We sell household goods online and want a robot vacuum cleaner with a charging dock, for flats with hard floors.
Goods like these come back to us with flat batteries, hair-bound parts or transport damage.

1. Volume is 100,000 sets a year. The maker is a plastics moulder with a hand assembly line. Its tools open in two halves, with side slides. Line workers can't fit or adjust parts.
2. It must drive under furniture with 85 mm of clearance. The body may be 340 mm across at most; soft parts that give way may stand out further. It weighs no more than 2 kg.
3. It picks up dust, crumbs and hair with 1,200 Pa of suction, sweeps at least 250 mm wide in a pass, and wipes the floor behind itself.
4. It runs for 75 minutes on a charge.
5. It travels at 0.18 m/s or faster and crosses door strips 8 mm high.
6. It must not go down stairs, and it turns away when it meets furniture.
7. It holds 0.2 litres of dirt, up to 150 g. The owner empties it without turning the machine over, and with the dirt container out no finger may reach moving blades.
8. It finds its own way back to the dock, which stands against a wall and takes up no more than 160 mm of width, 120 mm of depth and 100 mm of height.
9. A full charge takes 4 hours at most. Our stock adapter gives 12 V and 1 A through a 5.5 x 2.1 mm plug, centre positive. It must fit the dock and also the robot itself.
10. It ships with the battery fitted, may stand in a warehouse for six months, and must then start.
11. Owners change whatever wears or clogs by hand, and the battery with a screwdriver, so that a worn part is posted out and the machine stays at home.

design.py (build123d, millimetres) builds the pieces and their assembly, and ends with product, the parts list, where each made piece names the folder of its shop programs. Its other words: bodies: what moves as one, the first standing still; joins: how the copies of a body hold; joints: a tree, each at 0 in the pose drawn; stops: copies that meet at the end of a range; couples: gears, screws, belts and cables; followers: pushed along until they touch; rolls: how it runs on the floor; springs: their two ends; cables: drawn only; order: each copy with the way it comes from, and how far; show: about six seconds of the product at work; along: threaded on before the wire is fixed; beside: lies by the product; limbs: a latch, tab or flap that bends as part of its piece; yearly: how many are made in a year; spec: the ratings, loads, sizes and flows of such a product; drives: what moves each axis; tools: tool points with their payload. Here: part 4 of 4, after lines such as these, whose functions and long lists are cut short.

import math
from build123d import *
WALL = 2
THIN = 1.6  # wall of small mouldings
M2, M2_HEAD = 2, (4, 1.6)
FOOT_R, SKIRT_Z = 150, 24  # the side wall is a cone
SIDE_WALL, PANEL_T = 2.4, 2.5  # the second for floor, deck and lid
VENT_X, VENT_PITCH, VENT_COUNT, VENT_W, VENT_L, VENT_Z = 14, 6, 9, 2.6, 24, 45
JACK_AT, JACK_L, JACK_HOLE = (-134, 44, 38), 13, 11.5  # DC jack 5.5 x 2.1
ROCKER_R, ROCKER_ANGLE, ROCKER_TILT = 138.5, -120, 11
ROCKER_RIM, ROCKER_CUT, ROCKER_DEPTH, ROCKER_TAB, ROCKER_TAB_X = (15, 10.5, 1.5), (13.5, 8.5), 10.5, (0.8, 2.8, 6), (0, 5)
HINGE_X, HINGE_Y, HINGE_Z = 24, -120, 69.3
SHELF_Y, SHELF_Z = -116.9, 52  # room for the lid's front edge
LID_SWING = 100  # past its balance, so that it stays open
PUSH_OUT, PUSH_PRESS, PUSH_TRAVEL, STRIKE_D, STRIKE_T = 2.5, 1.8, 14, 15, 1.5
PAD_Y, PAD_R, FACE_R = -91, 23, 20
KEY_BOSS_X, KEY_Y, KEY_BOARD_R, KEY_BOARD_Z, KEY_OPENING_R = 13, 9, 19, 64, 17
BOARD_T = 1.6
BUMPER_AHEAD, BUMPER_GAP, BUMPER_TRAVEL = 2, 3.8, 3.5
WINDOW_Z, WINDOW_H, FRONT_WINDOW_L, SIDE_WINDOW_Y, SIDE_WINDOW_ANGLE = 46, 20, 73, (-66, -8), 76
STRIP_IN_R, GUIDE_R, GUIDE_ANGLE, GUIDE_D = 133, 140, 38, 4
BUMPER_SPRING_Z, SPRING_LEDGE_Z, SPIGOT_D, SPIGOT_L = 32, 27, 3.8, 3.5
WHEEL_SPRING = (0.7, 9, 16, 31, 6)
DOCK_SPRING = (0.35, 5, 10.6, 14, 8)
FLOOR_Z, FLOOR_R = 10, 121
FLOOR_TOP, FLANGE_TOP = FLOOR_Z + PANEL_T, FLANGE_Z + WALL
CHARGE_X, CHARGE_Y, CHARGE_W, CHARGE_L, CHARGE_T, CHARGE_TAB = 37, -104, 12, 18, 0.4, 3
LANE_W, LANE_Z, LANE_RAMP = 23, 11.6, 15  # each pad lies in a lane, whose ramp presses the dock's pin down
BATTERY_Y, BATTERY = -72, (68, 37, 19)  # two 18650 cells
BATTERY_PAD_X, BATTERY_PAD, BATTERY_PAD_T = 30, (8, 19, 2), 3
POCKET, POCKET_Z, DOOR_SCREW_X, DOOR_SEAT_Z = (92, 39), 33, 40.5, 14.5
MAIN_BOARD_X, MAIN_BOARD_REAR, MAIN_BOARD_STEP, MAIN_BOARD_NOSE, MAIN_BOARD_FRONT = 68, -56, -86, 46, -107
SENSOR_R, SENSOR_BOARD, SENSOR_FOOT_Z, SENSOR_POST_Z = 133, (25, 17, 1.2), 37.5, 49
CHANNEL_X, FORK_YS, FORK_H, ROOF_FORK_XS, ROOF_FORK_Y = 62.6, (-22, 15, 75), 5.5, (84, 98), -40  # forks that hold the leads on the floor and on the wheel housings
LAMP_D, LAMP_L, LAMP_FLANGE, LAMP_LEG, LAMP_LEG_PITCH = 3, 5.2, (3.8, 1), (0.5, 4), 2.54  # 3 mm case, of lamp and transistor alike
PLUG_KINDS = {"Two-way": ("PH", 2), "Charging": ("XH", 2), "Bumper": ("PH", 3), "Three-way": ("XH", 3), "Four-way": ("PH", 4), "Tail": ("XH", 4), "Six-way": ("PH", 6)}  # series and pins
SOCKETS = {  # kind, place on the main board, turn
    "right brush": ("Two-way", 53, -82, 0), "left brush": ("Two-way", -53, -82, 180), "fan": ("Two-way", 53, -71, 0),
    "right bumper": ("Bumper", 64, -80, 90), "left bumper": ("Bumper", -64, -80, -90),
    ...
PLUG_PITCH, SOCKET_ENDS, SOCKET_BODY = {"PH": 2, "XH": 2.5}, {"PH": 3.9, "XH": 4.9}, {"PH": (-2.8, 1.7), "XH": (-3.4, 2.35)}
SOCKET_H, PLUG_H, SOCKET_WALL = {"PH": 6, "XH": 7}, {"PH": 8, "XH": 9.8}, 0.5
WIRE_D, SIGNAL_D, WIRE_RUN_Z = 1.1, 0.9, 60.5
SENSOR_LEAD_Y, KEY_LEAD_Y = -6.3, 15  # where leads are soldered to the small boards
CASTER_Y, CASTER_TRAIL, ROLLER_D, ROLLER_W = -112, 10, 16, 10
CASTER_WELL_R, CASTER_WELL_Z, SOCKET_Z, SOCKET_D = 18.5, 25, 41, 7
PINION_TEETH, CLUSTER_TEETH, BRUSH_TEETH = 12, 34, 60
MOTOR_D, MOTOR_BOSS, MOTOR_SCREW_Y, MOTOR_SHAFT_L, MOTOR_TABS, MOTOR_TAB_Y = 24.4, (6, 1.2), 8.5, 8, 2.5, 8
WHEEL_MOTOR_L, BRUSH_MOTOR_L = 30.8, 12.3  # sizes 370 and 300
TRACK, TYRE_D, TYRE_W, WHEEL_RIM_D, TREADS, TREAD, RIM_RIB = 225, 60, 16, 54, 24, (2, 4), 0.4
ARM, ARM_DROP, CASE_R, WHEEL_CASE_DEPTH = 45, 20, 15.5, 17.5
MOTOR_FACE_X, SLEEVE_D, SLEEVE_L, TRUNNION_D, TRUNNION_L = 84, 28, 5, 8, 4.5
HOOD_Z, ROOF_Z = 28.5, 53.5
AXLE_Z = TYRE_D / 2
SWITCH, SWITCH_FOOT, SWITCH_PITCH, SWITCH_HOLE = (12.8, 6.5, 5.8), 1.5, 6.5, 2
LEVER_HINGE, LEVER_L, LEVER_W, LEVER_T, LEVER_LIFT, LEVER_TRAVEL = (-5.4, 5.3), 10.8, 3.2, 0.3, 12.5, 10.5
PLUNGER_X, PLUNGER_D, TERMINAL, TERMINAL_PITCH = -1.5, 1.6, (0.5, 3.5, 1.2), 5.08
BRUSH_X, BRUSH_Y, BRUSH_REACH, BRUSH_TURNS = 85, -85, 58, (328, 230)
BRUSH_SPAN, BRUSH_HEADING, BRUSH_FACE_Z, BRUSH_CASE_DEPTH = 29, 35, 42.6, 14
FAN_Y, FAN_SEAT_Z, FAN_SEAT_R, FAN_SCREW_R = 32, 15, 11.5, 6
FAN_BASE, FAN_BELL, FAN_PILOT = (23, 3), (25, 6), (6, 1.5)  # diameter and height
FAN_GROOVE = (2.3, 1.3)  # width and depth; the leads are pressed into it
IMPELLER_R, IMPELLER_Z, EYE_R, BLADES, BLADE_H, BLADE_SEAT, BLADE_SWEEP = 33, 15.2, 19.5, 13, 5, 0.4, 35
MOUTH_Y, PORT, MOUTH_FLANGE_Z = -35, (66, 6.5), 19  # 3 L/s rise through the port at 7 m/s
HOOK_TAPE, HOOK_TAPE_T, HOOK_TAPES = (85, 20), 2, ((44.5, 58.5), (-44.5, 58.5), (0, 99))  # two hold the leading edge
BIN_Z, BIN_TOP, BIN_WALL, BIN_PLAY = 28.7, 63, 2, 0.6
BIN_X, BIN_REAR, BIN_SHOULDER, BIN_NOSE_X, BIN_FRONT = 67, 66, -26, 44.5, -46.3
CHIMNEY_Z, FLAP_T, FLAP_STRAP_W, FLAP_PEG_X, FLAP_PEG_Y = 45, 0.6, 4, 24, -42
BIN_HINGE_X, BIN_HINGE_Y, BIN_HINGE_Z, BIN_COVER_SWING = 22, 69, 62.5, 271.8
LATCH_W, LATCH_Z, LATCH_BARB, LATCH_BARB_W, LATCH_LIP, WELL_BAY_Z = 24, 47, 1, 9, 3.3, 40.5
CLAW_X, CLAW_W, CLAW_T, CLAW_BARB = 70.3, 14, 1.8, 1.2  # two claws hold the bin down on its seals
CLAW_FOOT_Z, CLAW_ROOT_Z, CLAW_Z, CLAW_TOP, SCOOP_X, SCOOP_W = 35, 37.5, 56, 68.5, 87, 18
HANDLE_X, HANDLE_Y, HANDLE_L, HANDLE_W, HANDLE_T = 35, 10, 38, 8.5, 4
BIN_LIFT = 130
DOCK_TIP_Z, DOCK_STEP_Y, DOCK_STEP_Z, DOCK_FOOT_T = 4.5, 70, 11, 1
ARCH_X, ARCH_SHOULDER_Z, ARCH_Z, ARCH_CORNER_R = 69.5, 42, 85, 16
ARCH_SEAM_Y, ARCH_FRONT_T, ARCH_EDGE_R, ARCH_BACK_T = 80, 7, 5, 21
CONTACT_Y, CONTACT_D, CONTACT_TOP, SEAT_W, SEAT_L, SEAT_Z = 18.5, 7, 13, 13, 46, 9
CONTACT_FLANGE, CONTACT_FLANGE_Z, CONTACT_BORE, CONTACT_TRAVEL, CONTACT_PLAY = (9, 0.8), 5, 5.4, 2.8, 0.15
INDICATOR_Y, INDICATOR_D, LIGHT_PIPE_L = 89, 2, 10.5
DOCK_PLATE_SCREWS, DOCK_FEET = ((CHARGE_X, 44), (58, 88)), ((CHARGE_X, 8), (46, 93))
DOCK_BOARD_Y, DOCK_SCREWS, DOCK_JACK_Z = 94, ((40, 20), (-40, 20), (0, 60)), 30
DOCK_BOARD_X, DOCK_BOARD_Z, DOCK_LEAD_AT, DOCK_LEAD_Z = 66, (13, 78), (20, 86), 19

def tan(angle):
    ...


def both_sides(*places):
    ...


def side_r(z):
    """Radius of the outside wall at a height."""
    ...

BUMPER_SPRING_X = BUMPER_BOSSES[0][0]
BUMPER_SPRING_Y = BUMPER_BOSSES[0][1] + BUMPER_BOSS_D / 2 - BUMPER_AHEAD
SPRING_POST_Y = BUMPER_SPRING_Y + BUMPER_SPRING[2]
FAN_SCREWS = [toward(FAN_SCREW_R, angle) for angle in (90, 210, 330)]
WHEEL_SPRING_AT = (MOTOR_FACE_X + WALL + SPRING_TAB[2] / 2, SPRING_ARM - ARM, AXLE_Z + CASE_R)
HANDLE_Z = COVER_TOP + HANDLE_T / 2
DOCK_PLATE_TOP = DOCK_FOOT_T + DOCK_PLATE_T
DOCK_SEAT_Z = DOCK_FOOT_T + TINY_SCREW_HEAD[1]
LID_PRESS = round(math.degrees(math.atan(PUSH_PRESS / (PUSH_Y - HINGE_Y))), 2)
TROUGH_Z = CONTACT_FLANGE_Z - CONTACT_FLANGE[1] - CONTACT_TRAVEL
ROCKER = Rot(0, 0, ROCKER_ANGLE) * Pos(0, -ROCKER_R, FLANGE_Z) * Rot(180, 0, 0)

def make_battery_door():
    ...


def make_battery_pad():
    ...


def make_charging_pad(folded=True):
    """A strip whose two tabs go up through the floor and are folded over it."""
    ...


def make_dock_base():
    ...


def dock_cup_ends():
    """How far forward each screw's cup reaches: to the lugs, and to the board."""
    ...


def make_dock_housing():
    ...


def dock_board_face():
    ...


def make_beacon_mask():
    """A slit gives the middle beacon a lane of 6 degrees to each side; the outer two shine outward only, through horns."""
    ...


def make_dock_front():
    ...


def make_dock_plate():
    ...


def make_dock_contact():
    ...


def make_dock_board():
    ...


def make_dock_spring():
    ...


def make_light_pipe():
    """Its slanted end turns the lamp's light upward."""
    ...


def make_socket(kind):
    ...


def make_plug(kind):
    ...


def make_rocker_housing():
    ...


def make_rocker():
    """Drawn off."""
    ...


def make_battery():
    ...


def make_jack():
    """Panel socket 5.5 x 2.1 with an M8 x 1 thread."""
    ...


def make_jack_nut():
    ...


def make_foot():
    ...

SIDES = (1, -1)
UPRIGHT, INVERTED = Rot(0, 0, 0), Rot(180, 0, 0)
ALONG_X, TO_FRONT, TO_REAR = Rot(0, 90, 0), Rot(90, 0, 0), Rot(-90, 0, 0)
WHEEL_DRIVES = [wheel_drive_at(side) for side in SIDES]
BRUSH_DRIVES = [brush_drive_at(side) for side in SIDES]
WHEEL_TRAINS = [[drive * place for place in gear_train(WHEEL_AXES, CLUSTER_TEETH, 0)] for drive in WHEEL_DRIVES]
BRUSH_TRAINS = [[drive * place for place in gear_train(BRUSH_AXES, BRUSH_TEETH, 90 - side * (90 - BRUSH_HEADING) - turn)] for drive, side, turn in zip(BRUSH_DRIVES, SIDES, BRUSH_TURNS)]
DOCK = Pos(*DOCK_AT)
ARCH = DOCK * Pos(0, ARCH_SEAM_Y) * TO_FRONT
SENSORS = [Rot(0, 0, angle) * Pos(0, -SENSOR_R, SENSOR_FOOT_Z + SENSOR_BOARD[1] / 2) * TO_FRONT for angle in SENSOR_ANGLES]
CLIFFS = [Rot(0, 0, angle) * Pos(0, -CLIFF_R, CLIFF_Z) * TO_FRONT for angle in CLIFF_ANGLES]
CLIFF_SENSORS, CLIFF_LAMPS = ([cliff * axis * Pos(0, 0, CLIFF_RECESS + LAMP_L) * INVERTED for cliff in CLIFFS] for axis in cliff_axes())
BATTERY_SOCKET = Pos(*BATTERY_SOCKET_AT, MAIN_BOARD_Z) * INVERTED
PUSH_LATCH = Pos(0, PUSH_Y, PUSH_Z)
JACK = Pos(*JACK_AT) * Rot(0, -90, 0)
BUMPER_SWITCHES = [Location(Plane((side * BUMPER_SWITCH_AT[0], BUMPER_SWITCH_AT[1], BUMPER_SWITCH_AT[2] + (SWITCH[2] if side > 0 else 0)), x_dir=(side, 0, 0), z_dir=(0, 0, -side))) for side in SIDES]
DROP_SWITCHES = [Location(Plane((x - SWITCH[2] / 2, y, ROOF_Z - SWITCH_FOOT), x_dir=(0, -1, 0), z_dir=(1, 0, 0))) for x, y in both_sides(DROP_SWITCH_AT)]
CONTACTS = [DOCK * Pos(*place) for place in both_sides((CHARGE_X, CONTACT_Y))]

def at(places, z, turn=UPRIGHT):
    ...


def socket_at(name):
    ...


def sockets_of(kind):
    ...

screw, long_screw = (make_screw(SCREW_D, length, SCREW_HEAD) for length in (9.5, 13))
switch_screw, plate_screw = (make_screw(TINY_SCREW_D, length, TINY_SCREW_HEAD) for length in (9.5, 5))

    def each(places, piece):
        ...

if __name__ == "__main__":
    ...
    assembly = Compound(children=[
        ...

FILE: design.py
        *each(sockets_of("Charging"), make_plug("Charging")),  # Charging plug
        *each(sockets_of("Bumper"), make_socket("Bumper")),  # Bumper socket
        *each(sockets_of("Bumper"), make_plug("Bumper")),  # Bumper plug
        *each(sockets_of("Three-way"), make_socket("Three-way")),  # Three-way socket
        *each(sockets_of("Three-way"), make_plug("Three-way")),  # Three-way plug
        *each(sockets_of("Four-way"), make_socket("Four-way")),  # Four-way socket
        *each(sockets_of("Four-way"), make_plug("Four-way")),  # Four-way plug
        *each(sockets_of("Tail"), make_socket("Tail")),  # Tail socket
        *each(sockets_of("Tail"), make_plug("Tail")),  # Tail plug
        *each(sockets_of("Six-way"), make_socket("Six-way")),  # Six-way socket
        *each(sockets_of("Six-way"), make_plug("Six-way")),  # Six-way plug
        BATTERY_SOCKET * make_socket("Three-way"),  # Battery socket-1
        BATTERY_SOCKET * make_plug("Three-way"),  # Battery plug-1
        Pos(0, BATTERY_Y, FLOOR_Z + WALL) * make_battery(),  # Battery-1
        *each(at(both_sides((BATTERY_PAD_X, BATTERY_Y)), POCKET_Z - BATTERY_PAD_T), make_battery_pad()),  # Battery pad
        Pos(0, BATTERY_Y, FLOOR_Z) * make_battery_door(),  # Battery door-1
        *each(at(both_sides((DOOR_SCREW_X, BATTERY_Y)), DOOR_SEAT_Z - THIN, INVERTED), screw),  # Door screw
        *each(at(both_sides((CHARGE_X, CHARGE_Y)), LANE_Z - CHARGE_T), make_charging_pad()),  # Charging pad
        JACK * make_jack(),  # Jack-1
        JACK * Pos(0, 0, -WALL - 4) * make_jack_nut(),  # Jack nut-1
        ROCKER * make_rocker_housing(),  # Main switch-1
        ROCKER * make_rocker(),  # Main switch rocker-1

        DOCK * make_dock_base(),  # Dock base-1
        DOCK * make_dock_plate(),  # Dock plate-1
        *each([DOCK * place for place in at(both_sides(*DOCK_PLATE_SCREWS), DOCK_SEAT_Z, INVERTED)], plate_screw),  # Dock plate screw
        *each([DOCK * place for place in at(both_sides(*DOCK_FEET), DOCK_FOOT_T)], make_foot()),  # Dock foot
        *each([contact * Pos(0, 0, CONTACT_FLANGE_Z) for contact in CONTACTS], make_dock_contact()),  # Dock contact
        *each([contact * Pos(0, 0, TROUGH_Z) for contact in CONTACTS], make_dock_spring()),  # Dock spring
        ARCH * make_dock_housing(),  # Dock housing-1
        DOCK * Pos(0, INDICATOR_Y, ARCH_Z - (INDICATOR_Y - ARCH_SEAM_Y) * tan(1.5)) * make_light_pipe(),  # Light pipe-1
        ARCH * make_dock_front(),  # Dock front-1
        ARCH * Pos(0, 0, ARCH_SEAM_Y - DOCK_BOARD_Y) * make_dock_board(),  # Dock board-1
        ARCH * Pos(0, WINDOW_Z, dock_board_face()) * make_beacon_mask(),  # Beacon mask-1
        *each([ARCH * Pos(*place, end - WALL) * INVERTED for place, end in zip(DOCK_SCREWS, dock_cup_ends())], long_screw),  # Dock screw
    ])


# The product

UP, DOWN, FRONT, REAR = (0, 0, 1), (0, 0, -1), (0, -1, 0), (0, 1, 0)
GREY, BLACK, GLOSS, COPPER, SMOKE, IVORY = "#4b4b49 plastic", "#161616 plastic", "#070707 gloss plastic", "#b9744a metallic paint", "#151213 gloss plastic", "#ece8dc plastic"
NAMES, SWITCH_PARTS = ("right", "left"), ("", " lever", " terminals")
PLUG_AMPS = {"PH": 2, "XH": 3}


def copies(piece, count, first=1):
    return [f"{piece}-{k}" for k in range(first, first + count)]


def spot(place, *local):
    """A point of a placed piece, in the product's frame."""
    return [round(value, 3) for value in (place * Pos(*local) if local else place).position]


def axis_of(place, way=1):
    return [round(way * value, 6) for value in Plane(place).z_dir]


def made(name, material, finish, **more):
    return {name: {"folder": name.lower().replace(" ", "_"), "material": material, "finish": finish, **more}}


def bought(what, *names, **more):
    return {name: {"bought": what, **more} for name in names}


def put(names, way=None, travel=40):
    return {"put": [names] if isinstance(names, str) else names, **({"from": way, "travel": travel} if way else {})}


def hinge(name, on, at, axis, **more):
    return {"name": name, "type": "hinge", "on": on, "moves": name, "at": at, "axis": axis, **more}


def slide(name, at, axis, travel, **more):
    return {"name": name, "type": "slide", "on": "frame", "moves": name, "at": at, "axis": axis, "range": [0, travel], **more}


MOTOR_THREADS = [{"male": False, "d": M2, "pitch": 0.4, "from": [0, way * MOTOR_SCREW_Y, 0], "to": [0, way * MOTOR_SCREW_Y, -3]} for way in SIDES]
FAN_THREADS = [{"male": False, "d": M2, "pitch": 0.4, "from": [x, y, 0], "to": [x, y, FAN_BASE[1]]} for x, y in FAN_SCREWS]
WHEEL_MOTOR = "brushed DC motor 370, 7.4 V, 5000 rpm, 0.3 A, stall 1.4 A and 17 mN m, with suppression capacitor and knurled shaft"
BRUSH_MOTOR = "small brushed DC motor 300, 6 V, 5000 rpm, with knurled shaft"
FAN_MOTOR = "flat brushless fan motor with driver and ball bearings, 7.4 V, 9 W, 14100 rpm"
MICROSWITCH = "subminiature microswitch with lever, 13 x 6, 3 A, PCB"
ROCKER_SWITCH = "rectangular rocker switch 15 x 10.5, cut-out 13.5 x 8.5, 1-pole, 3 A"
MAGNETIC_LATCH = "magnetic push latch 10 x 40, drill-in, 14 mm travel, with self-adhesive strike"

pieces = {
    **made("Chassis", "ABS", BLACK), **made("Upper shell", "ABS", GREY), **made("Lid", "ABS", "#626260 satin paint"),
    **made("Rear trim", "ABS", COPPER), **made("Front trim", "ABS", COPPER), **made("Bezel", "ABS", COPPER), **made("Key face", "PC", SMOKE),
    **made("Bumper", "ABS", GREY), **made("Bumper strip", "ABS", BLACK), **made("Front window", "PC", SMOKE), **made("Right window", "PC", SMOKE), **made("Left window", "PC", SMOKE),
    **made("Cliff holder", "ABS", BLACK), **made("Sensor hood", "ABS", BLACK), **made("Battery door", "ABS", BLACK), **made("Battery pad", "foam", "black foam"),
    **made("Charging pad", "brass C260", "nickel", set=True),
    **made("Wheel plate", "ABS", BLACK), **made("Wheel case", "ABS", BLACK), **made("Right wheel housing", "ABS", BLACK), **made("Left wheel housing", "ABS", BLACK),
    **made("Pinion", "acetal (POM)", IVORY), **made("Cluster gear", "acetal (POM)", IVORY), **made("Last cluster gear", "acetal (POM)", IVORY), **made("Axle gear", "acetal (POM)", IVORY), **made("Brush gear", "acetal (POM)", IVORY),
    **made("Wheel", "ABS", GREY), **made("Tyre", "TPE", "black rubber"),
    **made("Brush plate", "ABS", BLACK), **made("Brush case", "ABS", BLACK), **made("Felt washer", "felt", "grey felt"), **made("Brush hub", "TPU", BLACK),
    **made("Caster fork", "acetal (POM)", BLACK), **made("Caster roller", "PA6", IVORY), **made("Caster stem", "cold-heading steel C10C", "zinc steel"),
    **made("Impeller", "PC-ABS", BLACK), **made("Impeller shroud", "PC-ABS", BLACK), **made("Fan cover", "ABS", BLACK),
    **made("Fan seal", "foam", "black foam"), **made("Mouth seal", "foam", "black foam"), **made("Filter seal", "foam", "black foam"), **made("Suction mouth", "ABS", BLACK), **made("Scraper", "TPE", "black rubber"), **made("Mop pad", "felt", "grey felt"),
    **made("Bin", "ABS", "clear"), **made("Bin cover", "ABS", "clear"), **made("Bin handle", "ABS", GREY), **made("Inlet flap", "TPE", "black rubber", flexible=True), **made("Screen", "PP", GREY), **made("Filter pad", "foam", "black foam"),
    **made("Dock base", "ABS", GLOSS), **made("Dock plate", "ABS", BLACK), **made("Dock housing", "ABS", GLOSS), **made("Dock front", "PC", GLOSS), **made("Dock contact", "brass C260", "nickel"), **made("Beacon mask", "ABS", BLACK),
    **made("Main board", "FR4", "green"), **made("Key board", "FR4", "green"), **made("Sensor board", "FR4", "green"), **made("Dock board", "FR4", "green"),
    **made("Bumper spring", "stainless steel 304", "stainless steel"), **made("Wheel spring", "spring steel", "steel"),
    **made("Touch spring", "spring steel", "nickel"), **made("Dock spring", "stainless steel 304", "stainless steel"),
    **bought("TAPPING 2.9x9.5", "Shell screw", "Strip screw", "Housing screw", "Cover screw", "Mouth screw", "Board screw", "Door screw"),
    **bought("TAPPING 2.9x13", "Brush drive screw", "Dock screw"), **bought("TAPPING 2.2x9.5", "Case screw", "Wheel screw"),
    **bought("TAPPING 2.2x6.5", "Key screw"), **bought("TAPPING 1.7x9.5", "Switch screw"), **bought("TAPPING 1.7x5", "Dock plate screw"),
    **bought("ISO7045 M2x4", "Motor screw", "Fan screw"),  # bought with a locking patch
    **bought("ISO2338 2x14", "Gear pin"), **bought("knurled hinge pin 2 x 10", "Handle pin", material="steel", finish="nickel", grams=0.25),
    **bought("knurled hinge pin 2 x 20", "Lid pin", material="steel", finish="nickel", grams=0.49),
    **bought("knurled hinge pin 2 x 14", "Bin pin", "Caster axle", material="steel", finish="nickel", grams=0.35),
    **bought("DIN6799 2.3", "Caster clip"), **bought("JACK 5.5x2.1", "Jack"), **bought("ISO4035 M8x1", "Jack nut"), **bought("FOOT 8x1", "Dock foot"),
    **bought("sintered bronze bush 6 x 10 x 6", "Wheel bush", "Brush bush", material="sintered bronze SINT-A50, oil-soaked", finish="bronze, brass-coloured", grams=1.99),
    **bought("light pipe 2 x 10.5", "Light pipe", material="PC", finish="clear", grams=0.04),
    **bought("self-adhesive hook tape 20 x 85", "Hook tape", material="PA6", finish="black plastic", grams=1),
    **bought(WHEEL_MOTOR, "Wheel motor", material="steel", finish="zinc steel", grams=50, threads=MOTOR_THREADS),
    **bought(WHEEL_MOTOR, "Wheel motor shaft", material="steel", finish="steel", grams=0.24),
    **bought(BRUSH_MOTOR, "Brush motor", material="steel", finish="zinc steel", grams=21.6, threads=MOTOR_THREADS),
    **bought(BRUSH_MOTOR, "Brush motor shaft", material="steel", finish="steel", grams=0.24),
    **bought(FAN_MOTOR, "Fan motor", material="steel", finish="zinc steel", grams=18, threads=FAN_THREADS),
    **bought(FAN_MOTOR, "Fan rotor", material="steel", finish="zinc steel", grams=10),
    **bought(MICROSWITCH, "Bumper switch", "Drop switch", material="pbt", finish="black plastic", grams=0.45),
    **bought(MICROSWITCH, "Bumper switch terminals", "Drop switch terminals", material="brass", finish="silver-plated", grams=0.066),
    **bought(MICROSWITCH, "Bumper switch lever", "Drop switch lever", material="stainless steel 301", finish="stainless steel", grams=0.1),
    **bought("infrared LED 3 mm, 940 nm, 1.3 V 0.03 W, half angle 10 degrees", "Cliff lamp", material="PC", finish="clear", grams=0.1),
    **bought("phototransistor 3 mm with daylight filter, 940 nm, 30 V, half angle 12 degrees", "Cliff sensor", material="PC", finish=GLOSS, grams=0.1),
    **bought(ROCKER_SWITCH, "Main switch", material="pa66", finish="black plastic", grams=1.4),
    **bought(ROCKER_SWITCH, "Main switch rocker", material="pa66", finish="black plastic", grams=0.5),
    **bought(MAGNETIC_LATCH, "Push latch", material="pom", finish="grey plastic", grams=2.6),
    **bought(MAGNETIC_LATCH, "Push latch plunger", material="pom", finish="grey plastic", grams=2.1),
    **bought(MAGNETIC_LATCH, "Push latch strike", material="zinc steel", finish="zinc steel", grams=2.1),
    **bought("lithium-ion pack of two 18650 cells, 7.4 V, 2800 mAh, with protection board and thermistor", "Battery", material="steel", finish="#1f5fd0 plastic", grams=98),
    **bought("pleated filter element 72 x 30 x 10", "Filter", material="paper", finish="white", grams=5),
    **bought("nylon bristle tuft 3 x 48", "Bristle tuft", material="PA6", finish="#7b7973 plastic", grams=0.2, flexible=True),

    **{f"{kind} socket": {"bought": f"JST {series} board socket, {pins} pins, {PLUG_AMPS[series]} A", "material": "PA6", "finish": IVORY, "grams": round(0.04 * (pins + 1), 2)} for kind, (series, pins) in PLUG_KINDS.items()},
    **{f"{kind} plug": {"bought": f"JST {series} plug, {pins} crimp contacts, {PLUG_AMPS[series]} A", "material": "PA6", "finish": IVORY, "grams": round(0.06 * (pins + 1), 2)} for kind, (series, pins) in PLUG_KINDS.items()},
}
pieces.update({f"Battery {half}": pieces[f"Three-way {half}"] for half in ("socket", "plug")})

SOCKET_COPIES, PLUG_COPIES = ([copy for kind in PLUG_KINDS for copy in copies(f"{kind} {half}", len(sockets_of(kind)))] for half in ("socket", "plug"))
WINDOWS = ["Front window-1", "Right window-1", "Left window-1"]
DOCK_COPIES = ["Dock base-1", "Dock plate-1", "Dock housing-1", "Dock front-1", "Dock board-1", "Beacon mask-1", "Light pipe-1", *copies("Dock plate screw", 4), *copies("Dock foot", 4), *copies("Dock screw", 3), *copies("Dock contact", 2), *copies("Dock spring", 2)]

bodies = {
    "frame": ["Chassis-1"],
    "bumper": ["Bumper-1", "Front trim-1", *WINDOWS, "Bumper strip-1", *copies("Strip screw", 4)],
    "lid": ["Lid-1", *copies("Lid pin", 2), "Push latch strike-1"],
    "latch plunger": ["Push latch plunger-1"],
    "main switch": ["Main switch rocker-1"],
    "bin": ["Bin-1", *copies("Bin pin", 2), "Inlet flap-1", "Screen-1", "Filter-1", *copies("Filter pad", 2)],
    "bin cover": ["Bin cover-1", "Filter seal-1", *copies("Handle pin", 2)],
    "bin handle": ["Bin handle-1"],
    "mop": ["Mop pad-1"],
    "caster swivel": ["Caster fork-1", "Caster stem-1", "Caster clip-1", "Caster axle-1"],
    "caster roller": ["Caster roller-1"],
    "fan": ["Fan rotor-1", "Impeller-1", "Impeller shroud-1"],
}
LATCH_BEND, CLAW_BEND = 5, 4.2  # pinched inward, the claws let the seals pop the bin up
LID_OPEN = {"lid": LID_SWING}
BIN_FREE = {**LID_OPEN, **{f"{name} claw": CLAW_BEND for name in NAMES}}
joints = [
    slide("bumper", [0, -GUIDE_R, SKIRT_Z], REAR, BUMPER_TRAVEL),  # a glancing blow also yaws it on its two pegs
    hinge("lid", "frame", [0, HINGE_Y, HINGE_Z], [1, 0, 0], range=[-LID_PRESS, LID_SWING], holds_by="hand"),
    {**slide("latch plunger", spot(PUSH_LATCH), UP, PUSH_TRAVEL), "range": [-PUSH_PRESS, PUSH_TRAVEL]},
    hinge("main switch", "frame", spot(ROCKER, 0, 0, ROCKER_RIM[2] / 2), axis_of(ROCKER * TO_REAR), range=[0, 2 * ROCKER_TILT], holds_by=["Main switch rocker-1", "Main switch-1"]),
    slide("bin", [0, 0, BIN_Z], UP, BIN_LIFT, comes_out=True, after=BIN_FREE, holds_by="hand"),
    hinge("bin cover", "bin", [0, BIN_HINGE_Y, BIN_HINGE_Z], [-1, 0, 0], range=[0, BIN_COVER_SWING], after={**BIN_FREE, "bin": BIN_LIFT, "bin latch": LATCH_BEND}, holds_by="hand"),
    hinge("bin handle", "bin cover", [0, HANDLE_Y, HANDLE_Z], [-1, 0, 0], range=[0, 90], after=LID_OPEN),
    slide("mop", [*HOOK_TAPES[-1], FLOOR_Z - HOOK_TAPE_T], REAR, 80, loose=True),  # the hook tape grips it, and it is peeled off
    hinge("caster swivel", "frame", [0, CASTER_Y, CASTER_WELL_Z], UP),
    hinge("caster roller", "caster swivel", [0, CASTER_Y + CASTER_TRAIL, ROLLER_D / 2], [1, 0, 0]),
    hinge("fan", "frame", [0, FAN_Y, IMPELLER_Z], UP),
]
limbs = [
    {"name": "bin latch", "of": "Bin cover-1", "box": [[-LATCH_W, BIN_FRONT - 3 - LATCH_LIP, WELL_BAY_Z], [LATCH_W, BIN_FRONT, BIN_TOP - 0.6]], "at": [0, BIN_FRONT - 1, BIN_TOP - 0.6], "axis": [-1, 0, 0], "range": [0, LATCH_BEND]},
    *[{"name": f"{name} claw", "of": "Bin-1", "box": [[side * (CLAW_X + 1.5) - 2.5, -CLAW_W, CLAW_ROOT_Z + 1], [side * (CLAW_X + 1.5) + 2.5, CLAW_W, CLAW_TOP + 1]],
       "at": [side * (CLAW_X + CLAW_T / 2), 0, CLAW_ROOT_Z + 1], "axis": [0, -side, 0], "range": [0, CLAW_BEND]} for side, name in zip(SIDES, NAMES)],
    {"name": "inlet flap", "of": "Inlet flap-1", "box": [[-PORT[0], FLAP_PEG_Y + 2, -0.1], [PORT[0], MOUTH_Y + PORT[1], 2]], "at": [0, FLAP_PEG_Y + 2, CHIMNEY_Z + FLAP_T / 2], "axis": [1, 0, 0], "range": [0, 60]},
]
stops = [
    {"joint": "bumper", "at": 0, "between": ["Bumper strip-1", "Chassis-1"]},
    {"joint": "bumper", "at": BUMPER_TRAVEL, "between": ["Bumper strip-1", "Chassis-1"]},
    {"joint": "lid", "at": -LID_PRESS, "between": ["Lid-1", "Upper shell-1"]},
    {"joint": "lid", "at": LID_SWING, "between": ["Lid-1", "Upper shell-1"]},
    {"joint": "bin", "at": 0, "between": ["Bin-1", "Upper shell-1"]},
    {"joint": "bin cover", "at": BIN_COVER_SWING, "between": ["Bin cover-1", "Bin-1"]},
    *[{"joint": "bin handle", "at": end, "between": ["Bin handle-1", "Bin cover-1"]} for end in (0, 90)],
]
joins = [
    ["Rear trim-1", "Upper shell-1", "glue"], ["Front trim-1", "Bumper-1", "glue"],
    *[[window, "Bumper-1", "glue"] for window in WINDOWS],
    *[[pin, host, "press"] for piece, host in (("Lid pin", "Lid-1"), ("Bin pin", "Bin-1"), ("Handle pin", "Bin cover-1")) for pin in copies(piece, 2)],
    *[[spring, "Key board-1", "solder"] for spring in copies("Touch spring", 2)],
    ["Push latch-1", "Upper shell-1", "press"], ["Push latch strike-1", "Lid-1", "glue"], ["Main switch-1", "Chassis-1", "snap"],
    *[[part, "Chassis-1", "glue"] for part in (*copies("Cliff holder", 8), *copies("Sensor board", 3))],  # hot melt, which peels off for a repair
    *[[part, f"Cliff holder-{2 * n - 1}", "glue"] for n in (1, 2, 3, 4) for part in (f"Cliff lamp-{n}", f"Cliff sensor-{n}", f"Cliff holder-{2 * n}")],
    *[[f"Sensor hood-{n}", f"Sensor board-{n}", "glue"] for n in (1, 2, 3)], ["Beacon mask-1", "Dock board-1", "glue"],
    *[[pad, "Chassis-1", "stake"] for pad in copies("Charging pad", 2)],  # their tabs are folded over the floor
    ["Caster stem-1", "Caster fork-1", "press"], ["Caster axle-1", "Caster fork-1", "press"], ["Caster clip-1", "Caster stem-1", "snap"],
    ["Impeller-1", "Fan rotor-1", "glue"], ["Impeller shroud-1", "Impeller-1", "weld"],  # welded ultrasonically, on ridges that are not drawn
    ["Fan seal-1", "Fan cover-1", "glue"], ["Mouth seal-1", "Suction mouth-1", "glue"], ["Scraper-1", "Suction mouth-1", "glue"], ["Filter seal-1", "Bin cover-1", "glue"],
    *[[pad, host, "glue"] for piece, host in (("Battery pad", "Chassis-1"), ("Filter pad", "Bin-1")) for pad in copies(piece, 2)],
    ["Inlet flap-1", "Bin-1", "press"], *[[tape, "Chassis-1", "glue"] for tape in copies("Hook tape", 3)],
    *[[foot, "Dock plate-1", "glue"] for foot in copies("Dock foot", 4)],
    ["Light pipe-1", "Dock housing-1", "glue"], *[[socket, "Main board-1", "solder"] for socket in (*SOCKET_COPIES, "Battery socket-1")],
    *[[plug, socket, "press"] for plug, socket in (*zip(PLUG_COPIES, SOCKET_COPIES), ("Battery plug-1", "Battery socket-1"))],  # their contacts and friction locks hold them
]
followers = [{"joint": "latch plunger", "between": ["Push latch plunger-1", "Push latch strike-1"], "toward": 1}]  # until the lid is pressed, the latch's own catch holds it in
couples, springs, drives, modules = [], [], [], []


def add_gear_train(name, on, train, rotor, gears, output):
    """Bodies, hinges and meshes from a motor's pinion to the output gear, which turns with the joint of that name."""
    members = [(f"{name} rotor", rotor[-1]), *[(f"{name} gear {k}", gear) for k, gear in enumerate(gears, 1)], (name, output)]
    bodies.update({body: [gear] for body, gear in members[1:-1]}, **{f"{name} rotor": rotor})
    for (body, gear), (next_body, next_gear), place in zip(members, members[1:], train):
        teeth = BRUSH_TEETH if next_gear.startswith("Brush") else CLUSTER_TEETH
        joints.append(hinge(body, on, spot(place), next(joint["axis"] for joint in joints if joint["name"] == name)))
        couples.append({"follows": body, "drive": next_body, "ratio": -teeth / PINION_TEETH, "between": [gear, next_gear]})


def gear_case_steps(kind, n, way, screws, pinion, pins, gears):
    """Motor on plate, then pinion, pins and greased gears, and the case over them with its bush."""
    back = [-value for value in way]
    return [put(f"{kind} plate-{n}"), put([f"{kind} motor-{n}", f"{kind} motor shaft-{n}"], back, 20), put(screws, way, 20), put(pinion, way, 20), put(pins, way, 20), *[put(gear, way, 25) for gear in gears],
            put(f"{kind} case-{n}", way, 40), put(f"{kind} bush-{n}", way, 20)]


for k, (side, name) in enumerate(zip(SIDES, NAMES)):
    n, outward, inward = k + 1, (side, 0, 0), (-side, 0, 0)
    arm, wheel, brush, housing = f"{name} arm", f"{name} wheel", f"{name} brush", f"{name.title()} wheel housing-1"

    # wheel module on its sprung arm
    gears, pins, screws = [*copies("Cluster gear", 2, 2 * k + 1), f"Last cluster gear-{n}"], copies("Gear pin", 4, 4 * k + 1), copies("Motor screw", 2, 2 * k + 1)
    bodies[arm] = [f"Wheel case-{n}", f"Wheel bush-{n}", f"Wheel plate-{n}", f"Wheel motor-{n}", *screws, *pins, *copies("Case screw", 3, 3 * k + 1)]
    bodies[wheel] = [f"Axle gear-{n}", f"Wheel-{n}", f"Tyre-{n}", f"Wheel screw-{n}"]
    joints += [hinge(arm, "frame", spot(WHEEL_DRIVES[k]), [-1, 0, 0], range=[0, ARM_DROP], lifted=True), hinge(wheel, arm, [side * TRACK / 2, 0, AXLE_Z], [1, 0, 0])]
    add_gear_train(wheel, arm, WHEEL_TRAINS[k], [f"Wheel motor shaft-{n}", f"Pinion-{n}"], gears, f"Axle gear-{n}")
    drives.append({"joint": wheel, "by": [f"Wheel motor-{n}", f"Wheel motor shaft-{n}"], "rated": 0.1, "peak": 0.3, "speed": 405})
    stops += [{"joint": arm, "at": end, "between": [f"Wheel case-{n}", housing]} for end in (0, ARM_DROP)]
    x, y, z = both_sides(WHEEL_SPRING_AT)[k]
    springs.append({"copy": f"Wheel spring-{n}", "from": [arm, [x, y, z]], "to": ["frame", [x, y, z + WHEEL_SPRING[2]]]})
    # in both drives, pins and bush are only a push fit: case and hub shut them in
    joins += [[f"Pinion-{n}", f"Wheel motor shaft-{n}", "press"], [f"Wheel bush-{n}", f"Wheel case-{n}", "press"], [f"Tyre-{n}", f"Wheel-{n}", "press"], [f"Drop switch-{n}", housing, "glue"], *[[pin, f"Wheel plate-{n}", "press"] for pin in pins]]
    modules += [
        {"group": wheel, "steps": [put(f"Wheel-{n}"), put(f"Tyre-{n}", outward, 20)]},
        {"group": arm, "steps": [*gear_case_steps("Wheel", n, outward, screws, f"Pinion-{n}", pins, [*gears, f"Axle gear-{n}"]), put(copies("Case screw", 3, 3 * k + 1), inward, 45), put(f"@{wheel}", outward, 20), put(f"Wheel screw-{n}", outward, 15)]},
        {"group": f"{name} housing", "steps": [put(housing), put([f"Drop switch{part}-{n}" for part in SWITCH_PARTS], DOWN, 30)]},
        put(f"@{arm}", UP, 60), put(f"Wheel spring-{n}", UP, 20), put(f"@{name} housing", UP, 40),
    ]

    # side brush and its drive
    gears, pins, screws, tufts = copies("Cluster gear", 2, 2 * k + 5), copies("Gear pin", 3, 3 * k + 9), copies("Motor screw", 2, 2 * k + 5), copies("Bristle tuft", 3, 3 * k + 1)
    bodies[brush] = [f"Brush gear-{n}", f"Brush hub-{n}", f"Felt washer-{n}", *tufts]
    joints.append(hinge(brush, "frame", [side * BRUSH_X, BRUSH_Y, BRUSH_FACE_Z - BRUSH_CASE_DEPTH], [0, 0, -side]))
    add_gear_train(brush, "frame", BRUSH_TRAINS[k], [f"Brush motor shaft-{n}", f"Pinion-{n + 2}"], gears, f"Brush gear-{n}")
    drives.append({"joint": brush, "by": [f"Brush motor-{n}", f"Brush motor shaft-{n}"], "rated": 0.018, "peak": 0.09, "speed": 720})
    joins += [[f"Pinion-{n + 2}", f"Brush motor shaft-{n}", "press"], [f"Brush bush-{n}", f"Brush case-{n}", "press"], [f"Brush hub-{n}", f"Brush gear-{n}", "press"], *[[pin, f"Brush plate-{n}", "press"] for pin in pins], *[[f"Brush hub-{n}", tuft, "overmould"] for tuft in tufts]]
    modules += [
        {"group": f"{brush} drive", "steps": gear_case_steps("Brush", n, DOWN, screws, f"Pinion-{n + 2}", pins, [*gears, f"Brush gear-{n}"])},
        {"group": brush, "steps": [put(tufts), put(f"Brush hub-{n}", UP, 20)]},  # the hub is moulded round its tufts
        put(f"@{brush} drive", UP, 40),
    ]

    # bumper switch, wheel-drop switch and dock contact
    for switch, place, feels in (("Bumper switch", BUMPER_SWITCHES[k], "Bumper-1"), ("Drop switch", DROP_SWITCHES[k], f"Wheel case-{n}")):
        lever = f"{name} {switch.lower()}"
        bodies[lever] = [f"{switch} lever-{n}"]
        joints.append(hinge(lever, "frame", spot(place, *LEVER_HINGE, SWITCH[2] / 2), axis_of(place, -1), range=[0, LEVER_TRAVEL]))
        followers.append({"joint": lever, "between": [f"{switch} lever-{n}", feels], "toward": -1})
    springs.append({"copy": f"Bumper spring-{n}", "from": ["bumper", [side * BUMPER_SPRING_X, BUMPER_SPRING_Y, BUMPER_SPRING_Z]], "to": ["frame", [side * BUMPER_SPRING_X, SPRING_POST_Y, BUMPER_SPRING_Z]]})
    contact = f"{name} dock contact"
    bodies[contact] = [f"Dock contact-{n}"]
    joints.append(slide(contact, spot(CONTACTS[k], 0, 0, SEAT_Z), DOWN, CONTACT_TRAVEL))
    stops += [{"joint": contact, "at": end, "between": [f"Dock contact-{n}", part]} for end, part in ((0, "Dock base-1"), (CONTACT_TRAVEL, "Dock plate-1"))]
    springs.append({"copy": f"Dock spring-{n}", "from": ["frame", spot(CONTACTS[k], 0, 0, TROUGH_Z)], "to": [contact, spot(CONTACTS[k], 0, 0, TROUGH_Z + DOCK_SPRING[2])]})

drives.append({"joint": "fan", "by": ["Fan motor-1", "Fan rotor-1"], "rated": 0.0047, "peak": 0.012, "speed": 84600})

OPTICS = [step for n, board in enumerate(SENSORS, 1) for step in (
    {"group": f"cliff {n}", "steps": [put(f"Cliff holder-{2 * n - 1}"), put([f"Cliff lamp-{n}", f"Cliff sensor-{n}"], axis_of(board, -1), 10), put(f"Cliff holder-{2 * n}", axis_of(board, -1), 10)]},
    {"group": f"sensor {n}", "steps": [put(f"Sensor board-{n}"), put(f"Sensor hood-{n}", axis_of(board), 10)]},
    put(f"@cliff {n}", UP), put(f"@sensor {n}", UP),
)]
*OTHER_PLUGS, KEY_PLUG = PLUG_COPIES
order = [
    put("Chassis-1"), put(copies("Charging pad", 2), DOWN, 15),
    put(["Main switch-1", "Main switch rocker-1"], DOWN, 25),
    {"group": "caster", "steps": [put("Caster fork-1"), put("Caster stem-1", DOWN), put("Caster roller-1", DOWN), put("Caster axle-1", (1, 0, 0), 25)]},
    put("@caster", DOWN), put("Caster clip-1", (-1, 0, 0), 10),
    {"group": "mouth", "steps": [put("Suction mouth-1"), put("Scraper-1", DOWN, 15), put("Mouth seal-1", UP, 10)]},
    put("@mouth", UP, 50), put(copies("Mouth screw", 2), UP),
    *modules, put(copies("Housing screw", 6), UP), put(copies("Brush drive screw", 4), UP),
    put(["Fan motor-1", "Fan rotor-1"], UP), put(copies("Fan screw", 3), DOWN, 15),
    {"group": "impeller", "steps": [put("Impeller-1"), put("Impeller shroud-1", UP, 10)]},
    put("@impeller", UP), put("Fan cover-1", UP), put(copies("Cover screw", 3), UP), put("Fan seal-1", UP),
    *[put([f"Bumper switch{part}-{n}" for part in SWITCH_PARTS], UP) for n in (1, 2)], put(copies("Switch screw", 4), UP), *OPTICS,
    {"group": "cliff 4", "steps": [put("Cliff holder-7"), put(["Cliff lamp-4", "Cliff sensor-4"], axis_of(CLIFFS[3], -1), 10), put("Cliff holder-8", axis_of(CLIFFS[3], -1), 10)]}, put("@cliff 4", UP),
    {"group": "jack", "steps": [put("Jack-1"), put("Jack nut-1", (1, 0, 0), 15)]}, put("@jack", UP),
    {"group": "controller", "steps": [put("Main board-1"), put(SOCKET_COPIES, UP, 10), put("Battery socket-1", DOWN, 10)]},
    put("@controller", UP), put(copies("Board screw", 4), UP), put(OTHER_PLUGS, UP, 10),
    {"group": "keys", "steps": [put("Key board-1"), put(copies("Touch spring", 2), UP, 10)]},
    {"group": "top", "steps": [put("Upper shell-1"), put("Bezel-1", UP, 15), put("Key face-1", UP, 15), put("@keys", DOWN, 50), put(copies("Key screw", 2), DOWN, 50), put("Rear trim-1", UP, 15),
                               put(["Push latch-1", "Push latch plunger-1"], UP, 45)]},
    put(KEY_PLUG, UP, 10), put("@top", UP, 60), put(copies("Shell screw", 6), DOWN, 55),  # the key board's lead is long enough to be plugged with the top stood on edge
    {"group": "bin cover", "steps": [put("Bin cover-1"), put("Filter seal-1", DOWN, 25)]},
    {"group": "bin", "steps": [put("Bin-1"), put("Inlet flap-1", UP), put(copies("Filter pad", 2), UP), put("Screen-1", UP), put("Filter-1", UP), put("@bin cover", UP, 25), put("Bin handle-1", UP, 10),
                               *[put(f"{pin}-{n}", (side, 0, 0), 60) for pin in ("Bin pin", "Handle pin") for n, side in enumerate(SIDES, 1)]]},
    {"group": "lid", "steps": [put("Lid-1"), put("Push latch strike-1", DOWN, 10)]},
    put("@bin", UP, 50), put("@lid", UP, 30), *[put(f"Lid pin-{n}", (side, 0, 0), 70) for n, side in enumerate(SIDES, 1)],
    {"group": "bumper", "steps": [put("Bumper-1"), put("Front trim-1", UP, 15), *[put(window, way, 15) for window, way in zip(WINDOWS, (FRONT, (1, 0, 0), (-1, 0, 0)))]]},
    put(copies("Bumper spring", 2), FRONT), put("@bumper", FRONT, 160), put("Bumper strip-1", DOWN, 30), put(copies("Strip screw", 4), DOWN, 25),
    put(copies("Battery pad", 2), DOWN), put("Battery plug-1", DOWN), put("Battery-1", DOWN), put("Battery door-1", DOWN, 15), put(copies("Door screw", 2), DOWN, 20),
    put(copies("Hook tape", 3), DOWN, 10), put("Mop pad-1", DOWN, 15),
    put(copies("Felt washer", 2), DOWN, 20), *[put(f"@{name} brush", DOWN, 25) for name in NAMES],
    {"group": "beacons", "steps": [put("Dock board-1"), put("Beacon mask-1", FRONT, 10)]},
    {"group": "dock", "steps": [put("Dock base-1"), put(copies("Dock contact", 2), DOWN, 20), put(copies("Dock spring", 2), DOWN, 20), put("Dock plate-1", DOWN, 15), put(copies("Dock plate screw", 4), DOWN, 15), put(copies("Dock foot", 4), DOWN, 10),
                                put("@beacons", UP, 30), {"put": ["Dock front-1"], "path": [(0, -20, 0), (0, 0, 90)]}, put("Dock housing-1", REAR, 30), put(copies("Dock screw", 3), REAR, 25), put("Light pipe-1", UP, 15)]},
    put("@dock", UP, 90),
]


def wire(colour, *corners, d=WIRE_D, ends_on="frame"):
    """A wire along straight runs, rounded at each corner."""
    corners = [Vector(corner) for corner in corners]
    ways = [(b - a).normalized() for a, b in zip(corners, corners[1:])]
    through = [(corners[0], ways[0])]
    for corner, before, after in zip(corners[1:], ways, ways[1:]):
        reach = 3.2 * d * tan(before.get_angle(after) / 2)
        through += [(corner - before * reach, before), (corner + after * reach, after)]
    through = [["frame", point, way] for point, way in through] + [[ends_on, corners[-1], ways[-1]]]
    return {"d": d, "finish": f"{colour} plastic", "through": [[body, *[[round(value, 3) for value in vector] for vector in vectors]] for body, *vectors in through]}


def beside_middle(pin, kind):
    """How far a pin lies from the middle of its row."""
    series, pins = PLUG_KINDS[kind]
    return (pin - (pins + 1) / 2) * PLUG_PITCH[series]


def from_plug(name, pin, rise=0):
    """Where a wire leaves its plug, and its first corner."""
    kind = SOCKETS[name][0]
    x, y, z = spot(socket_at(name), beside_middle(pin, kind), 0, PLUG_H[PLUG_KINDS[kind][0]])
    return (x, y, z), (x, y, WIRE_RUN_Z + rise)


def down_to(x, y, z, rise=0):
    return (x, y, WIRE_RUN_Z + rise), (x, y, z)


# Supply rails:
#   12 V, 1 A       adapter > dock board (fuse, switch) > dock wires > pins > charging pads, or > side jack; a charging plug and a diode each > charger
#   7.4 V, 2.8 A    battery (protection, thermistor) > battery plug > fuse > three-way plug > main switch > drivers; the charger, ahead of the switch, fills it at 1.1 A
#   3.3 V, 0.15 A   regulator on the main board, behind the main switch > controller, key board and sensor boards
# Wheel motors: DRV8411 bridges, held to 0.6 A by their shunts; pins 1 and 2 of the wheel plugs. Drop switches: pins 3 and 4.
# Brush motors (0.2 A, pulsed to 6 V) and fan (1.2 A): a MOSFET and a diode each; two-way plugs, plus on pin 1; the left brush's leads are crossed at its motor.
# Bumper switches: controller inputs; pins 1 and 3 of the bumper plugs.
# The controller reads a shunt under each wheel bridge and brush MOSFET: after half a second of stall it backs off, and then stops.
# Sensor boards, each with its cliff lamp and sensor, and key board: controller inputs; six-way plugs.
# The tail's cliff sensor, pins 1 and 2 of the tail plug: controller input. Its lamp: pins 3 and 4.
# The dock's switch closes only while the dock board measures the main board's 1 kilohm between the charging pads.
# The harnesses are drawn without their ties and ferrite rings
# At the power key or a drop switch, the controller puts the bridges to sleep and shuts the MOSFETs; the main switch cuts everything.
COLOURS, DOWN_X, DOWN_Y, FLOOR_RUN_Z, WIRE_PITCH = ("red", "black"), 72, -62.5, FLOOR_TOP + 0.7, WIRE_D + 0.05


def along_floor(side, lane, layer):
    """Down beside the main board and rearward through the floor's forks, which take two lanes and three layers."""
    x, z = side * (CHANNEL_X + (lane - 0.5) * WIRE_PITCH), FLOOR_RUN_Z + layer * WIRE_PITCH
    return [*down_to(side * (DOWN_X + (lane + 2 * layer) * WIRE_PITCH), DOWN_Y, z, 2.6), (x, FORK_YS[0] - 10, z)]


cables = []
for k, (side, name) in enumerate(zip(SIDES, NAMES)):
    tab_x = side * (MOTOR_FACE_X - WHEEL_MOTOR_L - MOTOR_TABS + 0.6)
    cables += [
        wire("red", *from_plug(f"{name} wheel", 1, 1.3), *down_to(tab_x, -ARM, AXLE_Z + MOTOR_TAB_Y, 1.3), ends_on=f"{name} arm"),
        wire("black", *from_plug(f"{name} wheel", 2), *down_to(tab_x, -ARM - 8, AXLE_Z - MOTOR_TAB_Y), (tab_x, -ARM - 1, AXLE_Z - MOTOR_TAB_Y), ends_on=f"{name} arm"),
    ]
    for pin, colour in enumerate(COLOURS):
        cables += [
            wire("yellow", *from_plug(f"{name} wheel", 3 + pin, 1), *down_to(*spot(DROP_SWITCHES[k], -pin * TERMINAL_PITCH, -SWITCH_FOOT - TERMINAL[1], SWITCH[2] / 2), 1)),
            wire(colour, *from_plug(f"{name} brush", 1 + pin, 1), *down_to(*spot(BRUSH_DRIVES[k], 0, side * (2 * pin - 1) * MOTOR_TAB_Y, -BRUSH_MOTOR_L - MOTOR_TABS), 1)),
            wire("blue", *from_plug(f"{name} bumper", 1 + 2 * pin, 1.3 * pin), *down_to(*spot(BUMPER_SWITCHES[k], -pin * TERMINAL_PITCH, 0.6 - SWITCH_FOOT - TERMINAL[1], SWITCH[2] / 2), 1.3 * pin)),
        ]
for pin, colour in enumerate((*COLOURS, "white", "yellow", "green", "blue"), 1):
    x, (layer, lane) = beside_middle(pin, "Six-way"), divmod(pin - 1, 2)
    hole = [(x, SENSOR_LEAD_Y, -behind) for behind in (0, 3.2, 7)]
    under_shelf = [*down_to(x, MAIN_BOARD_FRONT - 4, SHELF_Z - 5), (x, SHELF_Y, SHELF_Z - 5)]
    cables.append(wire(colour, *from_plug("front sensor", pin), *under_shelf, spot(SENSORS[0], *hole[2]), spot(SENSORS[0], *hole[0]), d=SIGNAL_D))
    y, z = ROOF_FORK_Y + (lane - 0.5) * (SIGNAL_D + 0.04), ROOF_Z + WALL + 0.6 + layer * (SIGNAL_D + 0.04)
    for side, name, board in zip(SIDES, NAMES, SENSORS[1:]):
        on_roof = [(side * (fork_x + way * 6), y, z) for fork_x, way in zip(ROOF_FORK_XS, (-1, 1))]
        cables.append(wire(colour, *from_plug(f"{name} sensor", pin), *on_roof, (*spot(board, *hole[1])[:2], z), spot(board, *hole[1]), spot(board, *hole[0]), d=SIGNAL_D))
    slack = [*down_to(37 + x / 2, -68 + x / 2, 53.5), (37 + x / 2, PAD_Y - 1 - x / 2, 53.5), (x, PAD_Y - 6, 53.5), (x, PAD_Y - 6, 59.4), (x, PAD_Y + KEY_LEAD_Y, 59.4)]
    cables.append(wire(colour, *from_plug("keys", pin), *slack, (x, PAD_Y + KEY_LEAD_Y, KEY_BOARD_Z - BOARD_T), d=SIGNAL_D))
for board, *pair in zip(SENSORS, CLIFF_SENSORS, CLIFF_LAMPS):
    for side, optic in zip(SIDES, pair):  # to the two outer holes on each side of the board's row
        for way, colour in zip(SIDES, COLOURS):
            x = side * 4 * PLUG_PITCH["PH"] + way * PLUG_PITCH["PH"] / 2
            cables.append(wire(colour, spot(optic, way * LAMP_LEG_PITCH / 2, 0, -LAMP_LEG[1]), *[spot(board, x, SENSOR_LEAD_Y, SENSOR_BOARD[2] + out) for out in (3.1, 0)], d=SIGNAL_D))
for pin, (optic, way) in enumerate([(optic, way) for optic in (CLIFF_SENSORS[3], CLIFF_LAMPS[3]) for way in SIDES]):  # the tail's leads lie over the fan's
    layer, lane = divmod(pin, 2)
    run = along_floor(1, lane, 1 + layer)
    x, _, z = run[-1]
    to_leg = [spot(optic, way * LAMP_LEG_PITCH / 2, 0, -LAMP_LEG[1] - out) for out in (7, 0)]
    cables.append(wire(COLOURS[lane], *from_plug("tail", pin + 1, 2.6), *run, (x, 90, z), (x, 90, 38), (x, 112, 38), *to_leg, d=SIGNAL_D))
for lane, (side, colour) in enumerate(zip(SIDES, COLOURS)):
    (jack_x, jack_y, jack_z), (hole_x, hole_y) = JACK_AT, DOCK_LEAD_AT
    y, tab = jack_y - (lane - 0.5) * WIRE_PITCH, spot(ROCKER, ROCKER_TAB_X[lane], 0, -ROCKER_DEPTH - ROCKER_TAB[2])
    for name, pin, finish, layer, rise_x, rise_z, end in (
        ("jack", 1 + lane, colour, 0, jack_x + 30, jack_z, [(jack_x + JACK_L, jack_y + side * 1.3, jack_z)]),
        ("main switch", 1 + 2 * lane, "red", 1, jack_x + 36, tab[2] + 6, [(*tab[:2], tab[2] + 6), tab]),
    ):
        run = along_floor(-1, lane, layer)
        x, _, z = run[-1]
        cables.append(wire(finish, *from_plug(name, pin, 2.6), *run, (x, y, z), (rise_x, y, z), (rise_x, y, rise_z), *end))
    run = along_floor(1, lane, 0)
    x, _, z = run[-1]
    y, groove_z = FAN_Y + (lane - 0.5) * WIRE_PITCH, FLOOR_TOP - FAN_GROOVE[1] + 0.6
    in_groove = [(x - 5, y, z), (x - 12, y, groove_z), (FAN_SEAT_R + 1.3, y, groove_z), (FAN_SEAT_R - 0.3, y, FAN_SEAT_Z)]
    cables.append(wire(colour, *from_plug("fan", 1 + lane, 2.6), *run, (x, y, z), *in_groove))
    hole_x += side * PLUG_PITCH["PH"] / 2
    plate_run = [spot(DOCK, x, y, DOCK_PLATE_TOP + 0.7) for x, y in ((hole_x, hole_y), (side * 30, 68), (side * 30, 42), (side * CHARGE_X, 35))]
    flange = spot(CONTACTS[lane], 0, CONTACT_FLANGE[0] / 2, CONTACT_FLANGE_Z - 0.3)
    cables.append(wire(colour, spot(DOCK, hole_x, DOCK_BOARD_Y - BOARD_T, DOCK_LEAD_Z), spot(DOCK, hole_x, hole_y, DOCK_LEAD_Z), *plate_run, flange, d=SIGNAL_D, ends_on=f"{NAMES[lane]} dock contact"))
tab_y, tab_z = CHARGE_L / 2 - 2, LANE_Z + PANEL_T + CHARGE_T + 0.2
cables += [  # the robot docks nose first, so its pad at -x meets the dock's live pin at +x
    wire("red", *from_plug("charging pads", 1, 2.6), *down_to(-CHARGE_X, CHARGE_Y - tab_y, tab_z, 2.6)),
    wire("black", *from_plug("charging pads", 2, 2.6), *down_to(-34, CHARGE_Y - tab_y, 41, 2.6), (-30, CHARGE_Y + tab_y, 41), (CHARGE_X, CHARGE_Y + tab_y, 41), (CHARGE_X, CHARGE_Y + tab_y, tab_z)),
]
for pin, colour in enumerate(("red", "white", "black"), 1):  # the pack's lead lies on it, and is long enough to plug with the pack outside
    (x, y, z), lane_y = spot(BATTERY_SOCKET, beside_middle(pin, "Three-way"), 0, PLUG_H["XH"]), BATTERY_Y - 16 + pin * WIRE_PITCH
    end_x, over, middle = BATTERY[0] / 2, POCKET_Z - 1, FLOOR_Z + WALL + BATTERY[2] / 2
    cables.append(wire(colour, (x, y, z), (x, y, over), (x + 12, lane_y, over), (end_x + 5, lane_y, over), (end_x + 5, lane_y, middle), (end_x, lane_y, middle)))

product = {
    "name": "Robot vacuum cleaner with charging dock",
    "yearly": 100000,
    "pieces": pieces,
    "bodies": bodies,
    "joins": joins,
    "joints": joints,
    "limbs": limbs,
    "stops": stops,
    "couples": couples,
    "followers": followers,
    "springs": springs,
    "drives": drives,
    "tools": [{"on": "Bin-1", "at": [0, 0, BIN_Z + BIN_WALL], "payload_kg": 0.15}],
    "cables": cables,
    "order": order,
    "rolls": {"along": FRONT, "wheels": [["right wheel", "Tyre-1"], ["left wheel", "Tyre-2"], ["caster roller", "Caster roller-1"]]},
    "beside": DOCK_COPIES,  # the dock is a unit of its own on the floor, though it is listed with the first body
    "show": [
        {"move": {"main switch": 2 * ROCKER_TILT}, "seconds": 0.2},
        {"move": {"roll": 200, "right brush": 1080, "left brush": 1080, "fan": 3600}, "seconds": 2.5, "steady": True},
        {"move": {"bumper": BUMPER_TRAVEL}, "seconds": 0.3},
        {"move": {"roll": 0, "bumper": 0, "caster swivel": 180, "right brush": 1800, "left brush": 1800, "fan": 6120}, "seconds": 1.7},
        {"move": {"lid": -LID_PRESS}, "seconds": 0.2},
        {"move": {"lid": LID_SWING}, "seconds": 1},
        {"move": {"bin handle": 90, **{f"{name} claw": CLAW_BEND for name in NAMES}}, "seconds": 0.5},
        {"move": {"bin": 45}, "seconds": 0.8},
    ],
    "spec": {
        "grams": 1650,
        "volts": 7.4, "watts": 13, "run_hours": 1.25,
        "flows": [{"of": "air", "bar": 0.012, "in": [0, MOUTH_Y, FLOOR_Z + 1], "out": [VENT_X + 3 * VENT_PITCH, math.sqrt((side_r(VENT_Z) - 1) ** 2 - (VENT_X + 3 * VENT_PITCH) ** 2), VENT_Z], "open": {"inlet flap": 60}}],
    },
}
